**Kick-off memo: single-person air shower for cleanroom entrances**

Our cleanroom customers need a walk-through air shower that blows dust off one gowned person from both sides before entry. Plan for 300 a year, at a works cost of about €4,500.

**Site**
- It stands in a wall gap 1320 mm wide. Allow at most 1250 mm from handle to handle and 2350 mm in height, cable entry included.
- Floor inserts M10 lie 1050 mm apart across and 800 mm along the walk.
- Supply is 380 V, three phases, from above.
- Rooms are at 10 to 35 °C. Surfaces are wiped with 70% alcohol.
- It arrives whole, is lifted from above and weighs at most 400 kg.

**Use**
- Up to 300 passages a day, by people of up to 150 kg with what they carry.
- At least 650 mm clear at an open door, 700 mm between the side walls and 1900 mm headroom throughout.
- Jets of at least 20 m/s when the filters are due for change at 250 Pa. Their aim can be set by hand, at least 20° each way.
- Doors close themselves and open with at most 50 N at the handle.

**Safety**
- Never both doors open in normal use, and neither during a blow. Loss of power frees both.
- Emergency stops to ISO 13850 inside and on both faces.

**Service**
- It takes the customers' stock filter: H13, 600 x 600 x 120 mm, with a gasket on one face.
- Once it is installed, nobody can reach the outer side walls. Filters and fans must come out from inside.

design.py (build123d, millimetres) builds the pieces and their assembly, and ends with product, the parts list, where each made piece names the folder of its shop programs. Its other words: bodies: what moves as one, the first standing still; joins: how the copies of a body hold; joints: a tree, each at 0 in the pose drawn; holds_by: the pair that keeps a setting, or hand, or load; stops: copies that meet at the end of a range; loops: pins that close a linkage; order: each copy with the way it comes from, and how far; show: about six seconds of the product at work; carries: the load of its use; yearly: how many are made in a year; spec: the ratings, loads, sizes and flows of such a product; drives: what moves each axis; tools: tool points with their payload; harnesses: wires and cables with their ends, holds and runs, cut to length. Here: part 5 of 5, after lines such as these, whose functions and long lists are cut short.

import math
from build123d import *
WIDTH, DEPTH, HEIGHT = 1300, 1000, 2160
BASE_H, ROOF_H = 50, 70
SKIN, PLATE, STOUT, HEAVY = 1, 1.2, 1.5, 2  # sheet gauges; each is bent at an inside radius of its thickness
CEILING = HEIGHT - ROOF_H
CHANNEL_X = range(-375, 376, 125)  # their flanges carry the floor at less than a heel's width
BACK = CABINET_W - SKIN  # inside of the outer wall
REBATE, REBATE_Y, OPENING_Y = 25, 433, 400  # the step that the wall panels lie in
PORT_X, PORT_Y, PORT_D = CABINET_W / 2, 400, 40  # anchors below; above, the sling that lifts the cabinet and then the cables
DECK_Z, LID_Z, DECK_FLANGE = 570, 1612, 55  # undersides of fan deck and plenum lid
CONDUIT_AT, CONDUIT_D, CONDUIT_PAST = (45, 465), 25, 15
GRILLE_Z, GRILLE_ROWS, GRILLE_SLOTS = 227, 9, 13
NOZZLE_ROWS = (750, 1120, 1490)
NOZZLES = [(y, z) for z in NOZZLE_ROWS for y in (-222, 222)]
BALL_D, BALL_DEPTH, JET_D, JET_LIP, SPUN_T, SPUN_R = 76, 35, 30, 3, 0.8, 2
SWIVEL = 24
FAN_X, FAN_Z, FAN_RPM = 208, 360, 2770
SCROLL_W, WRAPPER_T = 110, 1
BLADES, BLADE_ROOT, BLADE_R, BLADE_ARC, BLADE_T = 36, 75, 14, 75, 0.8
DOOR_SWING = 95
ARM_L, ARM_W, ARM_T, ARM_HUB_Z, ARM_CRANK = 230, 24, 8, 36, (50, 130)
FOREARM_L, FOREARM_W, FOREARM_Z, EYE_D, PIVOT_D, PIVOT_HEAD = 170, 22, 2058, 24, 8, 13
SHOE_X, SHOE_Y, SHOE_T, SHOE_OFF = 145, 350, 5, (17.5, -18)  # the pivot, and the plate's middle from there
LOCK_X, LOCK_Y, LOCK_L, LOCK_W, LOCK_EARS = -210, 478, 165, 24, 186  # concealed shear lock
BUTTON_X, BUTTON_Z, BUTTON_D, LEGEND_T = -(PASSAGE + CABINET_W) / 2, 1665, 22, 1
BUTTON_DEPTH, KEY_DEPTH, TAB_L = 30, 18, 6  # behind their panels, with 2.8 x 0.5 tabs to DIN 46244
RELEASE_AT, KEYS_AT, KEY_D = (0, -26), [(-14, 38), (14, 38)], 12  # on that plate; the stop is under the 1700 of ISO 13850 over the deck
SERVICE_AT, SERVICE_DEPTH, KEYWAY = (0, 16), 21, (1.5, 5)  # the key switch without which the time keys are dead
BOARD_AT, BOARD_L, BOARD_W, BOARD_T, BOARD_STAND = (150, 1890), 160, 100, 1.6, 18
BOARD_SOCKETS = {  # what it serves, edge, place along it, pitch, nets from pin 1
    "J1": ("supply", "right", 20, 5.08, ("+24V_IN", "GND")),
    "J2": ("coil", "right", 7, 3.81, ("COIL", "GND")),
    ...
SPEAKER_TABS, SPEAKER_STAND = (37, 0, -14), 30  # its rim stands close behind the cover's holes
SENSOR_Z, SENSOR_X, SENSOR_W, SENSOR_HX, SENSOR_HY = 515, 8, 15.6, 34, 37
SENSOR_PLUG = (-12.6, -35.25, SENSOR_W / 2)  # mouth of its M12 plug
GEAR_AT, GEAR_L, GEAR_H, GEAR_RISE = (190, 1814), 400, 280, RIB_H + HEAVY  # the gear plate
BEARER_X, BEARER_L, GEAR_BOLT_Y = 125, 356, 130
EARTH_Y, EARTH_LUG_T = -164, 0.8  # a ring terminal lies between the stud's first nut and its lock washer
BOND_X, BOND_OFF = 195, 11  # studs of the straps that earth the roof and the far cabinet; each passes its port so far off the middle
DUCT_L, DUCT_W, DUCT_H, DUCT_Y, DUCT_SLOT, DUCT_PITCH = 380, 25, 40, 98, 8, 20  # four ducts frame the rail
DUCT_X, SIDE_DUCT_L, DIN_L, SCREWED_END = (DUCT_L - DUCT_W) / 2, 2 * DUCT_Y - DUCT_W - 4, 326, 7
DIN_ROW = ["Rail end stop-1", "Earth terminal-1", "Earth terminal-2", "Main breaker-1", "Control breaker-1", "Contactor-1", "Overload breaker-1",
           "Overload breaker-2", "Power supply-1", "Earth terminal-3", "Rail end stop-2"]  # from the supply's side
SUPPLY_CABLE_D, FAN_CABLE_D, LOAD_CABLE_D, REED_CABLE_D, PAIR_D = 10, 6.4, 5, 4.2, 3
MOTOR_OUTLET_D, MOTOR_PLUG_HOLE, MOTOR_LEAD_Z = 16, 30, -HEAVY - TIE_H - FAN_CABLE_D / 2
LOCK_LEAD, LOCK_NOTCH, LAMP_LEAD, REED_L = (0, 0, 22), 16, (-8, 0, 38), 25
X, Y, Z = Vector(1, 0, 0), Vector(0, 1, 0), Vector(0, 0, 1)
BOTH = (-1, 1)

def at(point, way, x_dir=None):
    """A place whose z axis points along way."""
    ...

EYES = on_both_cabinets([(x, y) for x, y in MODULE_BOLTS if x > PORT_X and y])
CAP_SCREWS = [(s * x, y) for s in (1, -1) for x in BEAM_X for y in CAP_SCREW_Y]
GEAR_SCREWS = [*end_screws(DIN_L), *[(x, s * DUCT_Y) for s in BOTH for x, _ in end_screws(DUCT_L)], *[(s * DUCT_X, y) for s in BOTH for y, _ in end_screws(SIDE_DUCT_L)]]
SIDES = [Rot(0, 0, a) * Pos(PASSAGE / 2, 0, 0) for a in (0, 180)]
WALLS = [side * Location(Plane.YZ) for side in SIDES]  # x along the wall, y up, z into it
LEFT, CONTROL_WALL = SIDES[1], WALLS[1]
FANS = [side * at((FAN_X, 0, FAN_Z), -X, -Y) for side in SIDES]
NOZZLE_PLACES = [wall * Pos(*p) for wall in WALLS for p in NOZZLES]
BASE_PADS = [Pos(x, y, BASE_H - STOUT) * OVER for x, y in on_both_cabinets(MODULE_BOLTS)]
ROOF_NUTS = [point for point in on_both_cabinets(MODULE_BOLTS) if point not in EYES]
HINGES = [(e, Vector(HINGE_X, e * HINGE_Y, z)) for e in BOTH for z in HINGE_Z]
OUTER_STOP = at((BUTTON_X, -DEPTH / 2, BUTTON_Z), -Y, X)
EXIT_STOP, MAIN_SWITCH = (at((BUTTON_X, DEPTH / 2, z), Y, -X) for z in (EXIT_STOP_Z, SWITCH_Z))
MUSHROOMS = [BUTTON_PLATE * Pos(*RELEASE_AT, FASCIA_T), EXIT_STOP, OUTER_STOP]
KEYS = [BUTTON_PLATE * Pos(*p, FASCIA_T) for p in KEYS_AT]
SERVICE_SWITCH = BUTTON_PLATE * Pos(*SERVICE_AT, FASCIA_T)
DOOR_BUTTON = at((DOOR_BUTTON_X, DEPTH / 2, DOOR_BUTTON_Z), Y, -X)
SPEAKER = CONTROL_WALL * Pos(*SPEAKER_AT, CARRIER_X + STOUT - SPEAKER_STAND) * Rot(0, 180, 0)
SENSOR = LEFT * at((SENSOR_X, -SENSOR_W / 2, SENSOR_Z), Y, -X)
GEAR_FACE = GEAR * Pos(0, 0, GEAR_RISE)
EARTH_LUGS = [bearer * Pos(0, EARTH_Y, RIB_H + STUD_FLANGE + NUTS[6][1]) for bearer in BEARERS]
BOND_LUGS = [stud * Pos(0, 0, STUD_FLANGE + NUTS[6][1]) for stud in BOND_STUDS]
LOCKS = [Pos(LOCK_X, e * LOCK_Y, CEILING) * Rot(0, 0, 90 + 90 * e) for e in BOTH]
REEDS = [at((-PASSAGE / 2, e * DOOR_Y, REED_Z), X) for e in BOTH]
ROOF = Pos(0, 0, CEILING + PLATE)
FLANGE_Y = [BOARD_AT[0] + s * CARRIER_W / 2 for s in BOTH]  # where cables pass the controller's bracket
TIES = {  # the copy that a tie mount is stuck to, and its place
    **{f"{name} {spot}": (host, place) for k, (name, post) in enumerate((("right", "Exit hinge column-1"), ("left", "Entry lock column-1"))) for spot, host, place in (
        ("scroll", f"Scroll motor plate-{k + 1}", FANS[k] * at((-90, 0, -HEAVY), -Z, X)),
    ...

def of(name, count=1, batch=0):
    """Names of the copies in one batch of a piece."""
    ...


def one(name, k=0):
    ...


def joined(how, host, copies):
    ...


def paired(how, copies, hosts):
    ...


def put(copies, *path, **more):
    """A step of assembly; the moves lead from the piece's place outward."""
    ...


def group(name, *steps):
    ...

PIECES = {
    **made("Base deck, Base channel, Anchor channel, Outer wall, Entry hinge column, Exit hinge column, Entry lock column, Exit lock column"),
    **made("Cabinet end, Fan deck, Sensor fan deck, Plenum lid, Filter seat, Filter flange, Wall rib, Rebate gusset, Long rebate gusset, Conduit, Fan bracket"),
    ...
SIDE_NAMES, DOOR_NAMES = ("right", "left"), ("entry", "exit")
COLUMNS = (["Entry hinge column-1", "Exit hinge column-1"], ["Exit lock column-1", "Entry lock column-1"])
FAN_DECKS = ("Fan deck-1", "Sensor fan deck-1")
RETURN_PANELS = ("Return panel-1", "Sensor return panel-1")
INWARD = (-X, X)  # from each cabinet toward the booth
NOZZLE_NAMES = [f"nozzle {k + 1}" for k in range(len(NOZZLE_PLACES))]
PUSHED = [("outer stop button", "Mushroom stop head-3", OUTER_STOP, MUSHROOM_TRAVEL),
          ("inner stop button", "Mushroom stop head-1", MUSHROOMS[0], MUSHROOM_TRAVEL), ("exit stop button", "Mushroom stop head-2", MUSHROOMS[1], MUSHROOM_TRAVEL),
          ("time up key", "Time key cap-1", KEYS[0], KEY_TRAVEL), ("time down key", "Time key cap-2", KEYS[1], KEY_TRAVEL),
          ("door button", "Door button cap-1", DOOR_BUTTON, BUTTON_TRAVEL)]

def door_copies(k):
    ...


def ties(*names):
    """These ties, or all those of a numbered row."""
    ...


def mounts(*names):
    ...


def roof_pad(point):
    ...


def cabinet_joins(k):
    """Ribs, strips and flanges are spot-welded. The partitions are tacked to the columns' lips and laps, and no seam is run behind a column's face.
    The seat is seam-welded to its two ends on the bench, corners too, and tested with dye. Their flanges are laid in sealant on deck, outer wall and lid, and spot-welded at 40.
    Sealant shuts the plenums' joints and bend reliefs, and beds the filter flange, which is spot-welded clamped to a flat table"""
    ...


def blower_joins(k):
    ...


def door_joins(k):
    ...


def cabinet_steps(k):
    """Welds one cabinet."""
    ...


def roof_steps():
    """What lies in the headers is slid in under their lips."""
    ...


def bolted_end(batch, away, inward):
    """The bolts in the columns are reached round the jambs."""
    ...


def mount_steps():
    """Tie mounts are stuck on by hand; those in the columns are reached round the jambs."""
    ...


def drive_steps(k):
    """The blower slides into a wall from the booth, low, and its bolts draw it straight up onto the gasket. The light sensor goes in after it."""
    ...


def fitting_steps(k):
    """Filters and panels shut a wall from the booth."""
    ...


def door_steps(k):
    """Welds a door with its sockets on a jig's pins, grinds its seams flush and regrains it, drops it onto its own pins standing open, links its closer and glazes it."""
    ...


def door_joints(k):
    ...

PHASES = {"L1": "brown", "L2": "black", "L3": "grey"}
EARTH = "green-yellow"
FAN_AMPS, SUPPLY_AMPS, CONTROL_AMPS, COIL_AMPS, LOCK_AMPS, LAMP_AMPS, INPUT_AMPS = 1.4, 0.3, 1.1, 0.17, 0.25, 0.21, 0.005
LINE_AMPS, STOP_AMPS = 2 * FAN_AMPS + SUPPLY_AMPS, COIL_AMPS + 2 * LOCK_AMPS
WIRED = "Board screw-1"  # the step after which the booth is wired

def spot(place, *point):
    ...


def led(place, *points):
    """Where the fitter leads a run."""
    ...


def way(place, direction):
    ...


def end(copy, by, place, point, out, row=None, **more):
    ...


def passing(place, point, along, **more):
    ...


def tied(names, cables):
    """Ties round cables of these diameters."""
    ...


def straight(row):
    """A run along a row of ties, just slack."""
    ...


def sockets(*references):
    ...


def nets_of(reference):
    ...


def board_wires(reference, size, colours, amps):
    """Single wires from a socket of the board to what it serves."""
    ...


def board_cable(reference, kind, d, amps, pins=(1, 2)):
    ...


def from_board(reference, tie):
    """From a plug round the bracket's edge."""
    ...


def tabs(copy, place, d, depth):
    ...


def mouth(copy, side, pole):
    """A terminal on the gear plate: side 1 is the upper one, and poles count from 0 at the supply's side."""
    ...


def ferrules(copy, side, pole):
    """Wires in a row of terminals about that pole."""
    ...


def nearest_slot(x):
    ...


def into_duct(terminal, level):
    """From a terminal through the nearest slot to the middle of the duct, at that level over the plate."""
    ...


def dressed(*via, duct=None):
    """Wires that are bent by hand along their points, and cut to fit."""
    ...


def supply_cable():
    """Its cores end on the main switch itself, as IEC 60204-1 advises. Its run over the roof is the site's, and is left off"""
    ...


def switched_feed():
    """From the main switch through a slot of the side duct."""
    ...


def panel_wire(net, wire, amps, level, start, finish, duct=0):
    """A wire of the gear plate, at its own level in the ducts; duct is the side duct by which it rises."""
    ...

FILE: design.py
def earth_wire(k, size, terminal):
    """From a terminal straight through the lower duct to an earth stud of the cabinet."""
    x, level = BOTH[k] * BEARER_X, 15
    return {"name": f"Earth wire of {terminal[0]}", "after": "Earth nut-1",
            "ends": {"start": ferrules(*terminal), "stud": end(one("Earth stud", k), "ring M6", EARTH_LUGS[k], (0, 0, 0), Y, Z)},
            "runs": [dressed("start", *into_duct(terminal, level), *led(GEAR_FACE, (nearest_slot(mouth(*terminal)[0]), -DUCT_Y - 20, level), (x, EARTH_Y + 22, 5)), "stud")],
            "wires": [["PE", "start.1", "stud.1", f"{size} mm2 {EARTH}"]]}


def control_earth():
    """Earths the 24 V circuit at the supply's second 0 V terminal, IEC 60204-1 9.4.3.1: a first earth fault shorts the feed, and coil and locks drop."""
    start, finish, turn = ("Power supply-1", 1, 3), ("Earth terminal-3", 1, 0), DUCT_Y - DUCT_W
    return {"name": "Control earth link", "after": "End stop screw-1", "ends": {"start": ferrules(*start), "finish": ferrules(*finish)},
            "runs": [dressed("start", *led(GEAR_FACE, *[(x, turn, z) for x, _, z in (mouth(*start), mouth(*finish))]), "finish")],
            "wires": [["GND>PE", "start.1", "finish.1", f"1.5 mm2 {EARTH}"]]}


def bonding_strap(k):
    """Bridges the bolted joint between a cabinet and the roof, through a cable port."""
    ends = {name: end(one("Bonding stud", n), "ring M6", BOND_LUGS[n], (0, 0, 0), -X, Z) for n, name in enumerate(("cabinet", "roof"), 2 * k)}
    turn = [spot(lug, PORT_X + BOND_OFF - BOND_X, 0, 6) for lug in BOND_LUGS[2 * k:2 * k + 2]]
    return {"name": f"{SIDE_NAMES[k].title()} bonding strap", "after": "Bonding nut-3", "ends": ends, "runs": [dressed("cabinet", *turn, "roof")], "wires": [["PE", "cabinet.1", "roof.1", f"2.5 mm2 {EARTH}"]]}


def panel_wires():
    main, control, contactor, supply, (right, left) = "Main breaker-1", "Control breaker-1", "Contactor-1", "Power supply-1", of("Overload breaker", 2)
    wires = [panel_wire("L1_ON", "1.5 mm2 brown", SUPPLY_AMPS, 36, (main, -1, 0), (control, 1, 0), 1),
             panel_wire("L1_CONTROL", "0.75 mm2 brown", SUPPLY_AMPS, 24, (control, -1, 0), (supply, -1, 0)),
             panel_wire("N_ON", "1.5 mm2 blue", SUPPLY_AMPS, 20, (main, -1, 3), (supply, -1, 1)),
             earth_wire(0, 1.5, (supply, -1, 3)), earth_wire(1, 2.5, ("Earth terminal-1", -1, 0))]
    for pole, (phase, colour) in enumerate(PHASES.items()):
        wire = f"1.5 mm2 {colour}"
        wires += [panel_wire(f"{phase}_ON", wire, 2 * FAN_AMPS, 24 + 4 * pole, (main, -1, pole), (contactor, 1, pole), 1),
                  panel_wire(f"{phase}_FANS", wire, 2 * FAN_AMPS, 28 + 4 * pole, (contactor, -1, pole), (left, 1, pole), -1),
                  panel_wire(f"{phase}_FANS", wire, FAN_AMPS, 16 + 4 * pole, (left, 1, pole), (right, 1, pole))]
    return wires


def up_conduit(side, off):
    """A cable's way through the plenums, so far off the conduit's axis."""
    x, y = CONDUIT_AT
    return led(side, *[(x + off, y, z) for z in (DECK_Z - CONDUIT_PAST - 15, *NOZZLE_ROWS, LID_Z - 40, LID_Z + CONDUIT_PAST + 15)])


def into_roof(name):
    """A cable's way up a cabinet's outer wall, and aslant through the port in its top."""
    return [*straight(f"{name} riser"), 142, f"{name} under port", 96, f"{name} over port", 114]


def fan_cables(k):
    """The motor's lead plugs into a fixed cable, so that the blower comes out."""
    name, side, s, level = SIDE_NAMES[k], SIDES[k], -BOTH[k], 11
    title, breaker, earth = f"{name.title()} fan", (one("Overload breaker", k), -1, 1), (one("Earth terminal", 2 - k), -1, 0)  # the earth core is the longest
    cores = [*[(f"{phase}_{name.upper()}", colour, FAN_AMPS) for phase, colour in PHASES.items()], ("PE", EARTH, 0)]
    cable = {"kind": "4x0.75 cable", "d": FAN_CABLE_D, "from": "plug", "cores": [[net, str(pin), str(pin), colour, amps] for pin, (net, colour, amps) in enumerate(cores, 1)]}
    plugs = [{"by": "M12 power 4", "at": spot(side, BACK - 14, 270, FAN_Z), "out": way(side, Y * e), "mates": f"{title} {other}.plug"} for e, other in zip(BOTH, ("cable", "lead"))]  # S-coded, 630 V
    on_floor = led(GEAR_FACE, *[(e * s * (BEARER_X - 10), s * 3 - DUCT_Y, 4) for e in BOTH])
    onward = ([*into_roof("right"), *straight("crossing"), *into_roof("left")[::-1], 132], [*straight("top wall"), 146])[k]
    run = ["plug", 100, f"{name} wall", 140, f"{name} column foot", 1468, *up_conduit(side, 4 * k), f"{name} column", 140, *onward, "jacket"]
    return [{"name": f"{title} lead", "after": mounts(f"{name} scroll")[0],
             "ends": {"motor": end(one("Fan motor stator", k), "lead", FANS[k], (-MOTOR_OUTLET_D / 2, 0, MOTOR_LEAD_Z), -X), "plug": {**plugs[0], "after": WIRED}},
             "holds": tied([f"{name} scroll"], [FAN_CABLE_D]), "runs": [["motor", 83, f"{name} scroll", 140, "plug"]], "cables": [{**cable, "to": "motor"}]},
            {"name": f"{title} cable", "after": WIRED,
             "ends": {"plug": plugs[1], "jacket": passing(GEAR_FACE, (s * (DUCT_X - 10), -DUCT_Y, level), X, by="strip"), "breaker": ferrules(*breaker), "earth": ferrules(*earth)},
             "holds": tied(run, [FAN_CABLE_D]),
             "runs": [run, dressed("breaker", *into_duct(breaker, level), "jacket"), dressed("earth", *into_duct(earth, level), *on_floor, "jacket", duct="Wire duct-2")],
             "cables": [{**cable, "to": "jacket"}],
             "wires": [[net, f"jacket.{pin}", "earth.1" if net == "PE" else f"breaker.{pin}", f"0.75 mm2 {colour}", amps] for pin, (net, colour, amps) in enumerate(cores, 1)]}]


def control_feed():
    supply, coil, level = ("Power supply-1", 1, 1.5), ("Contactor-1", 1, 3.5), 11
    return {"name": "Control feed", "after": WIRED, "ends": {**sockets("J1", "J2"), "supply": ferrules(*supply), "coil": ferrules(*coil)},
            "holds": {**tied(["to gear"], [PAIR_D] * 2), "fork": passing(GEAR_FACE, (SCREWED_END - DUCT_L / 2, DUCT_Y, 2 * level), X)},
            "runs": [from_board("J1", "to gear"), from_board("J2", "to gear"),
                     {"via": ["to gear", 148, "fork"], "cover": "grey sleeve"},
                     dressed("supply", *into_duct(supply, 22), "fork"), dressed("coil", *into_duct(coil, level), "fork")],
            "wires": board_wires("J1", "0.5 mm2 600 V", "red black", CONTROL_AMPS) + board_wires("J2", "0.5 mm2 600 V", "orange violet", COIL_AMPS)}


LOCK_PLUGS = [at((LOCK_X + 100, e * 410, CEILING + PLATE + 8), X, Y * e) for e in BOTH]
ROOF_PLUGS = {"J3": LOCK_PLUGS[0], "J4": LOCK_PLUGS[1], "J5": ROOF * at((-80, 70, 8), Y, X)}  # z points from a unit's own lead to the harness


def roof_plug(reference, side, mate):
    return {"by": "Micro-Fit 2", "at": spot(ROOF_PLUGS[reference], 0, 0, 0), "out": way(ROOF_PLUGS[reference], Z * side), "mates": mate}


def unit_lead(reference, unit, length, amps):
    """A lock's or the lamp's own lead."""
    name = BOARD_SOCKETS[reference][0]
    return {"name": f"{name.capitalize()} lead", "after": WIRED, "ends": {"plug": roof_plug(reference, -1, f"Roof harness.{name}"), name: unit},
            "runs": [["plug", length, name]], "cables": [{**board_cable(reference, "2x0.5 cable", LOAD_CABLE_D, amps), "from": "plug"}]}


def roof_harnesses():
    """Each branch lies in a loop, so that its plug comes down through the ceiling with the lock or lamp."""
    d, names = LOAD_CABLE_D, {plug: BOARD_SOCKETS[plug][0] for plug in ROOF_PLUGS}
    plugs = {name: roof_plug(plug, 1, f"{name.capitalize()} lead.plug") for plug, name in names.items()}
    port = led(LEFT, (PORT_X - 10, FLANGE_Y[1] + 45, BOARD_AT[1] + 25), (PORT_X, PORT_Y, CEILING - 25), (PORT_X, PORT_Y, CEILING + 12), (PORT_X - 40, PORT_Y, CEILING + 42))
    return [*[unit_lead(plug, end(one("Lock magnet", k), "lead", LOCKS[k], LOCK_LEAD, Y), 135, LOCK_AMPS) for k, plug in enumerate(("J3", "J4"))],
            unit_lead("J5", end("Downlight-1", "lead", Pos(0, 0, CEILING), LAMP_LEAD, -X), 115, LAMP_AMPS),
            {"name": "Roof harness", "after": WIRED, "ends": {**sockets(*names), **plugs},
             "holds": {**tied(["to roof", "roof port"], [d] * 3), **tied(ties("roof")[:3], [d] * 2), **tied([*ties("roof")[3:], "to lamp"], [d])},
             "runs": [*[from_board(plug, "to roof") for plug in names], {"via": ["to roof", 415, *port, *straight("roof port")], "cover": "ties"},
                      ["roof port 2", 365, *led(ROOF, (-90, -345, d), (-35, -375, d)), "entry lock"],
                      ["roof port 2", 122, *straight("roof"), 380, *led(ROOF, (-150, 300, d), (-35, 360, d)), "exit lock"],
                      ["roof 3", 125, "to lamp", 250, *led(ROOF, (-160, 140, d), (-85, 140, d)), "lamp"]],
             "cables": [board_cable(plug, "2x0.5 cable", d, amps) for plug, amps in zip(names, (LOCK_AMPS, LOCK_AMPS, LAMP_AMPS))]}]


def reed_lead(k):
    return end(one("Door reed switch", k), "lead", REEDS[k], (0, 0, -REED_L), -Z)


def entry_harness():
    d = LOAD_CABLE_D
    return {"name": "Entry column harness", "after": WIRED,
            "ends": {**sockets("J6", "J8", "J10"), "outer stop": tabs("Mushroom stop body-3", OUTER_STOP, BUTTON_D, BUTTON_DEPTH - LEGEND_T), "entry reed": reed_lead(0),
                     "sensor": end("Light sensor-1", "M12 4", SENSOR, SENSOR_PLUG, -Y)},
            "holds": {**tied(["to entry"], [d, REED_CABLE_D, PAIR_D]), **tied(["deck"], [d]), **tied(["sensor riser"], [d, PAIR_D]), "fork": passing(LEFT, (PORT_X - 20, 388, 1853), Y)},
            "runs": [from_board("J6", "to entry"), from_board("J8", "to entry"), from_board("J10", "to entry"), {"via": ["to entry", 146, "fork"], "cover": "ties"},
                     {"via": ["sensor riser", 182, "outer stop"], "cover": "twisted"}, ["fork", 142, "entry reed"],
                     ["sensor", 320, spot(LEFT, 35, 50, SENSOR_Z - 120), *straight("deck"), 1445, spot(LEFT, 45, 420, DECK_Z - 70), *up_conduit(LEFT, -4), "sensor riser"],
                     {"via": ["sensor riser", 144, "fork"], "cover": "ties"}],
            "wires": board_wires("J6", "0.5 mm2", "red yellow", STOP_AMPS),
            "cables": [board_cable("J8", "2x0.25 cable", REED_CABLE_D, INPUT_AMPS), board_cable("J10", "3x0.34 cable", d, 0.04, pins=(1, 3, 4))]}


def exit_reed_cable():
    return {"name": "Exit reed cable", "after": WIRED, "ends": {**sockets("J9"), "exit reed": reed_lead(1)}, "holds": tied(["to exit", "top", "exit column"], [REED_CABLE_D]),
            "runs": [[*from_board("J9", "to exit"), 204, spot(LEFT, 105, 20, 2010), *straight("top"), 140, *straight("exit column"), 145, "exit reed"]], "cables": [board_cable("J9", "2x0.25 cable", REED_CABLE_D, INPUT_AMPS)]}


def button_harness():
    """The stops in the booth and on the clean side lie in series at one socket. The service switch lies in the return of both time keys."""
    stops = {name: tabs(one("Mushroom stop body", k), MUSHROOMS[k], BUTTON_D, BUTTON_DEPTH - LEGEND_T) for k, name in enumerate(("inner stop", "exit stop"))}
    keys = {**{name: tabs(one("Time key body", k), KEYS[k], KEY_D, KEY_DEPTH) for k, name in enumerate(("up", "down"))},
            "service": tabs("Service switch body-1", SERVICE_SWITCH, KEY_D, SERVICE_DEPTH), "door button": tabs("Door button body-1", DOOR_BUTTON, BUTTON_D, BUTTON_DEPTH)}
    key_tabs, colours = [f"{name}.{pin}" for name in keys for pin in (1, 2)], "white brown grey brown brown black red black".split()
    first, last = BOARD_SOCKETS["J7"][-1]
    chain = [(first, "J7.1", "exit stop.1", "yellow"), ("STOP_LINK_2", "exit stop.2", "inner stop.1", "violet"), (last, "inner stop.2", "J7.2", "orange")]
    return {"name": "Button harness", "after": WIRED, "ends": {**sockets("J7", "J11"), **stops, **keys},
            "holds": {**tied(["to buttons"], [PAIR_D] * 5), **tied(["behind buttons"], [PAIR_D] * 4), **tied(["lid"], [PAIR_D] * 2), "fork": passing(LEFT, (PORT_X, 25, 1780), Z)},
            "runs": [from_board("J7", "to buttons"), from_board("J11", "to buttons"), {"via": ["to buttons", 125, "fork", 190, "behind buttons"], "cover": "spiral"},
                     ["behind buttons", 90, "inner stop"], ["behind buttons", 145, "up"], ["behind buttons", 126, "down"], ["behind buttons", 118, "service"],
                     {"via": ["fork", 215, *straight("lid")], "cover": "grey sleeve"},
                     {"via": ["lid 3", 170, "exit stop"], "cover": "twisted"}, {"via": ["lid 3", 140, "door button"], "cover": "twisted"}],
            "wires": [[net, start, finish, f"0.5 mm2 {colour}", STOP_AMPS] for net, start, finish, colour in chain] + [
                [net, f"J11.{pin}", tab, f"AWG22 {colour}", INPUT_AMPS] for (pin, net), tab, colour in zip(nets_of("J11"), key_tabs, colours)]}


def speaker_lead():
    return {"name": "Loudspeaker lead", "after": WIRED, "ends": {**sockets("J12"), "loudspeaker": end("Loudspeaker-1", "spade 2.8", SPEAKER, SPEAKER_TABS, X, Y, pitch=8)},
            "runs": [{"via": ["J12", 105, "loudspeaker"], "cover": "twisted"}],
            "wires": board_wires("J12", "AWG22", "red black", 0.4)}


# Supply: 380 V, 50 Hz, three phases, neutral and earth, 3.1 A; 5 x 1.5 through the roof gland to the lockable main switch on the clean side's face, and on to the main breaker.
# Earth: by the rail to both motors, to the supply's 0 V and to a stud of the left cabinet; straps lead it on to the roof and the right cabinet.
# Fans: main breaker, contactor, an overload breaker each, 4 x 0.75 down each cabinet's conduit to a plug; 1.4 A each. The right one's cable crosses the roof.
# 24 V, 2.5 A: control breaker, rail supply, 0.5 mm2 to the controller's fuse. The three stop buttons lie in series in the feed of the contactor's coil and the locks.
# Outputs, switched on the plus side, 0.5 mm2 each: coil 0.17 A, two locks 0.25 A and lamp 0.21 A, each of these three on a plug; a twisted pair to the loudspeaker.
# Inputs: two door reed switches (2 x 0.25), light sensor (M12 lead, 3 x 0.34, up the left conduit), the clean side's door button, two time keys behind the service switch.
product = {
    "name": "Single-person double-blowing air shower",
    "yearly": 300,
    "pieces": PIECES,
    "bodies": {
        "booth": ["Base deck-1"],
        **{f"{name} door": door_copies(k) for k, name in enumerate(DOOR_NAMES)},
        **{f"{name} {link}": [one(f"Closer {link}", k)] for k, name in enumerate(DOOR_NAMES) for link in ("arm", "forearm")},
        **{f"{name} fan": [one("Fan motor rotor", k), one("Wheel disc", k), one("Wheel ring", k), *of("Wheel blade", BLADES, k), *of("Wheel screw with thread lock", 4, k)] for k, name in enumerate(SIDE_NAMES)},
        **{name: [one("Nozzle ball", k)] for k, name in enumerate(NOZZLE_NAMES)},
        **{name: [cap] for name, cap, _, _ in PUSHED},
        "main switch": ["Main switch handle-1"],
        "service switch": ["Service switch barrel-1"],
    },

    "joins": [  # pressed nuts, studs and standoffs are self-clinching, and crimped rivet nuts are upset behind the wall
        *blower_joins(0), *blower_joins(1), *cabinet_joins(1), *cabinet_joins(0), *door_joins(0), *door_joins(1),
        *joined("weld", "Base deck-1", of("Base channel", len(CHANNEL_X)) + of("Anchor channel", 2) + of("Module pad", 12)), *paired("press", of("Base nut", 12), of("Module pad", 12)),
        *joined("weld", "Ceiling sheet-1", of("Roof beam", 4) + of("Shoe backing plate", 2) + of("Head stop", 2) + of("Module pad", 12, 1) + of("Lifting boss", 4) + of("Lock saddle", 2)),
        *joined("weld", "Roof beam-1", of("Shoe backing plate", 2)), *paired("weld", of("Lifting boss", 4), map(roof_pad, EYES)), *paired("glue", of("Head seal", 2), of("Head stop", 2)),
        *paired("press", of("Roof nut", len(ROOF_NUTS)), map(roof_pad, ROOF_NUTS)), *joined("snap", "Ceiling sheet-1", of("Downlight clip", 2)),
        *[join for k in range(4) for join in joined("press", one("Roof beam", k), of("Beam nut", 3, k))],
        *[join for k in (0, 1) for join in joined("press", one("Lock saddle", k), of("Magnet nut", 2, k))],
        *joined("weld", "Outer wall-3", of("Gear bearer", 2)), *paired("weld", of("Earth stud", 2), of("Gear bearer", 2)), *paired("snap", of("Door reed switch", 2), COLUMNS[1][::-1]),
        *[join for k in (0, 1) for join in joined("press", one("Gear bearer", k), of("Bearer nut", 2, k))],
        *joined("press", "Gear plate-1", of("Gear plate nut", len(GEAR_SCREWS))), *joined("press", "Sensor bracket-1", of("Sensor bracket nut", 2)),
        *paired("weld", of("Bonding stud", 4), ["Cabinet end-3", "Ceiling sheet-1", "Cabinet end-4", "Ceiling sheet-1"]),
        *joined("press", FAN_DECKS[1], of("Sensor stud", 2)), *joined("weld", "Controller bracket-1", ["Plenum lid-2", "Cabinet end-4"]),
        *joined("press", "Controller bracket-1", of("Board standoff", 4) + of("Loudspeaker standoff", 4) + of("Button plate standoff", 4)), *paired("glue", mounts(*TIES), [host for host, _ in TIES.values()]),
        *paired("snap", of("Wire duct cover", 2) + of("Side duct cover", 2), of("Wire duct", 2) + of("Side duct", 2)),
        *paired("glue", of("Red window", 2), [RETURN_PANELS[1], "Control cover-1"]),  # by a bead of silicone, which lets the plastic grow
        *paired("weld", of("Hinge pin", 6), of("Jamb hinge leaf", 6)), *paired("weld", of("Hinge socket", 6), of("Door hinge leaf", 6)), *paired("press", of("Hinge bush", 6), of("Hinge socket", 6)),
        *[join for k in range(len(NOZZLE_PLACES)) for join in joined("weld", one("Nozzle dish", k), of("Nozzle stud", 3, k))],
    ],
    "joints": [
        *door_joints(0), *door_joints(1),
        *[{"name": f"{name} fan", "type": "hinge", "on": "booth", "moves": f"{name} fan", "at": list((fan * Pos(0, 0, SCROLL_W / 2)).position), "axis": list(inward)} for name, fan, inward in zip(SIDE_NAMES, FANS, INWARD)],
        *[{"name": name, "type": "ball", "on": "booth", "moves": name, "at": list((place * Pos(0, 0, BALL_DEPTH)).position), "axis": list(-Plane(place).z_dir), "range": [-SWIVEL, SWIVEL],
           "holds_by": [one("Nozzle O-ring", k), one("Nozzle ball", k)]} for k, (name, place) in enumerate(zip(NOZZLE_NAMES, NOZZLE_PLACES))],
        *[{"name": name, "type": "slide", "on": "booth", "moves": name, "at": list(place.position), "axis": list(-Plane(place).z_dir), "range": [0, travel]} for name, _, place, travel in PUSHED],
        {"name": "main switch", "type": "hinge", "on": "booth", "moves": "main switch", "at": list(MAIN_SWITCH.position), "axis": list(Y), "range": [0, 90]},
        {"name": "service switch", "type": "hinge", "on": "booth", "moves": "service switch", "at": list(SERVICE_SWITCH.position), "axis": list(-X), "range": [0, 90]},
    ],
    "loops": [{"between": [f"{name} forearm", "booth"], "at": [SHOE_X, e * SHOE_Y, FOREARM_Z + ARM_T / 2], "axis": [0, 0, 1]} for name, e in zip(DOOR_NAMES, BOTH)],
    "stops": [*[{"joint": f"{name} door", "at": DOOR_SWING, "between": [one("Closer forearm", k), one("Closer buffer", k)]} for k, name in enumerate(DOOR_NAMES)],
              {"joint": "main switch", "at": 90, "between": ["Main switch handle-1", "Main switch plate-1"]}],
    "drives": [{"joint": f"{name} fan", "by": [one("Fan motor stator", k), one("Fan motor rotor", k)], "rated": 1.9, "peak": 4, "speed": 6 * FAN_RPM, "brake": False} for k, name in enumerate(SIDE_NAMES)],
    "harnesses": [supply_cable(), switched_feed(), *panel_wires(), control_earth(), bonding_strap(0), bonding_strap(1), *fan_cables(0), *fan_cables(1),
                  control_feed(), *roof_harnesses(), entry_harness(), exit_reed_cable(), button_harness(), speaker_lead()],
    "tools": [{"on": "Base deck-1", "at": [0, 0, BASE_H], "payload_kg": 150}],
    "carries": [{"on": ["Base deck-1"], "newtons": 1500}],
    "order": [
        *[group(f"base pad {k + 1}", put(one("Module pad", k)), put(one("Base nut", k), Z * -20)) for k in range(len(BASE_PADS))],
        put("Base deck-1"), *[put(f"@base pad {k + 1}", Z * -70) for k in range(len(BASE_PADS))], put(of("Base channel", len(CHANNEL_X)) + of("Anchor channel", 2), Z * -70),
        group("controller bracket", put("Controller bracket-1"), put(of("Board standoff", 4) + of("Loudspeaker standoff", 4) + of("Button plate standoff", 4), X * -110)),
        *[group(f"bearer {k + 1}", put(one("Gear bearer", k)), put(of("Bearer nut", 2, k), X * -50), put(one("Earth stud", k), X * 30)) for k in (0, 1)],
        *[group(f"jamb hinge {h + 1}", put(one("Jamb hinge leaf", h)), put(one("Hinge pin", h), Y * e * 20)) for h, (e, _) in enumerate(HINGES)],
        *cabinet_steps(0), *cabinet_steps(1),
        *[step for k, name in enumerate(SIDE_NAMES) for step in (put(f"@{name} cabinet", Z * 50), *bolted_end(k, Z, INWARD[k]))],  # the seams to deck and roof are then shut with silicone
        *roof_steps(), put("@roof", Z * 50), *bolted_end(2, -Z, INWARD[0]), *bolted_end(3, -Z, INWARD[1]),
        put(of("Anchor grommet", 4), Z * 30), put(of("Cable grommet", 4), Z * -30),
        *[step for stack in (of("Bonding nut", 4), of("Bonding lock washer", 4), of("Bonding nut", 4, 1))
          for step in (put(stack[1::2], Z * 90), *[put(copy, Z * -100, Y * 60, inward * 300) for copy, inward in zip(stack[::2], INWARD)])],
        *[put(of(name, 2, k), Z * -50, inward * 300) for k, inward in enumerate(INWARD) for name in ("Test port washer", "Test port screw")],
        put(of("Lock magnet", 2), Z * -100, Y * -1100), put(of("Magnet screw", 4), Z * -100, Y * -1100),
        put(["Downlight-1", "LED diffuser-1", *of("Downlight clip", 2)], Z * -100, Y * -600), put(of("Door reed switch", 2), X * 60),
        put("Mushroom stop disc-3", Y * -20), put(["Mushroom stop body-3", "Mushroom stop head-3"], Y * -60), put("Mushroom stop nut-3", Y * 150, Z * 80, X * 300),
        put("Mushroom stop disc-2", Y * 20), put(["Mushroom stop body-2", "Mushroom stop head-2"], Y * 60), put("Mushroom stop nut-2", Y * -150, X * 300),
        put(["Door button body-1", "Door button cap-1"], Y * 60), put("Door button nut-1", Y * -150, Z * 80, X * 300),
        put("Main switch body-1", Y * -150, X * 300), put(["Main switch plate-1", "Main switch handle-1"], Y * 40), put(of("Main switch screw", 4), Y * 50),
        *mount_steps(), put(mounts("to roof", "to entry"), Y * -20, X * 120), put(mounts("to exit", "to gear", "to buttons"), Y * 20, X * 200, Z * -100),
        put(mounts("behind buttons"), X * -90, Y * 200, X * 300),
        *drive_steps(0), *drive_steps(1),
        group("switchgear", put("Gear plate-1"), put(of("Gear plate nut", len(GEAR_SCREWS)), X * -20), put("DIN rail-1", X * 30), put(of("Gear plate screw with thread lock", 2), X * 60),
              *[put(copy, Y * -GEAR_L) for copy in DIN_ROW],  # each also clips on and off from the front, by its own latch
              put(of("Wire duct", 2) + of("Side duct", 2), X * 120), put(of("Gear plate screw with thread lock", len(GEAR_SCREWS))[2:], X * 120), put(of("End stop screw", 2), X * 120)),
        put("@switchgear", X * 300), put(of("Gear plate washer", 4), X * 300), put(of("Gear plate bolt with thread lock", 4), X * 300),
        *[put(copies, X * 140, Z * 60, X * 160) for copies in (of("Earth nut", 2), of("Earth lock washer", 2), of("Earth nut", 2, 1))],
        put(["Controller board-1", "Loudspeaker-1"], X * 100), put(of("Board screw", 4) + of("Loudspeaker screw", 4), X * 80),
        put(of("Wire duct cover", 2) + of("Side duct cover", 2), X * 250),
        group("buttons", put("Button plate-1"), put("Mushroom stop disc-1", X * 20),
              put(["Mushroom stop body-1", "Mushroom stop head-1"], X * 50), *[put([one("Time key body", k), one("Time key cap", k)], X * 50) for k in (0, 1)],
              put(["Service switch body-1", "Service switch barrel-1"], X * 50), put(["Mushroom stop nut-1", *of("Time key nut", 2), "Service switch nut-1"], X * -50)),
        put("@buttons", X * 80), put(of("Button plate screw", 4), X * 60),
        group("cap", put("Roof cap-1"), put("Supply gland-1", Z * 20), put("Supply gland nut-1", Z * -80)), put("@cap", Z * 90), put(of("Roof screw", len(CAP_SCREWS)) + of("Lifting boss plug", 4), Z * 40),
        *fitting_steps(0), *fitting_steps(1),
        put(["Jamb seal-1", "Jamb seal-4"], Y * -60), put(["Jamb seal-2", "Jamb seal-3"], Y * 60), put("Head seal-1", Y * -60), put("Head seal-2", Y * 60),
        *door_steps(0), *door_steps(1),
    ],
    "show": [
        {"move": {"entry door": 90}, "seconds": 1.3}, {"light": True, "seconds": 0.3},
        {"move": {f"{name}.{way}": 15 * (-1) ** k for k, name in enumerate(NOZZLE_NAMES) for way in ("tilt", "lean")}, "seconds": 0.7},
        {"move": {"entry door": 0}, "seconds": 1.2},
        {"move": {"right fan": 1440, "left fan": 1440}, "seconds": 1.3, "steady": True},
        {"move": {"exit door": 90}, "seconds": 1.2}, {"move": {"exit door": 0}, "seconds": 1},
    ],
    "spec": {
        "size": [WIDTH, None, None],
        "grams": 295000,
        "volts": 380, "watts": 1300, "rpm": FAN_RPM, "range_c": [10, 35],
        "mates": [["Filter flange-1", "HEPA filter 600 x 600"], ["Filter flange-2", "HEPA filter 600 x 600"], ["Anchor channel-1", f"holes {2 * PORT_Y}"], ["Anchor channel-2", f"holes {2 * PORT_Y}"]],
        "flows": [{"of": "air", "bar": 0.0075, "in": list((wall * Pos(0, GRILLE_Z, REBATE + 10)).position), "out": list((wall * Pos(*NOZZLES[-1], 2)).position), "bore": JET_D} for wall in WALLS],
    },
}
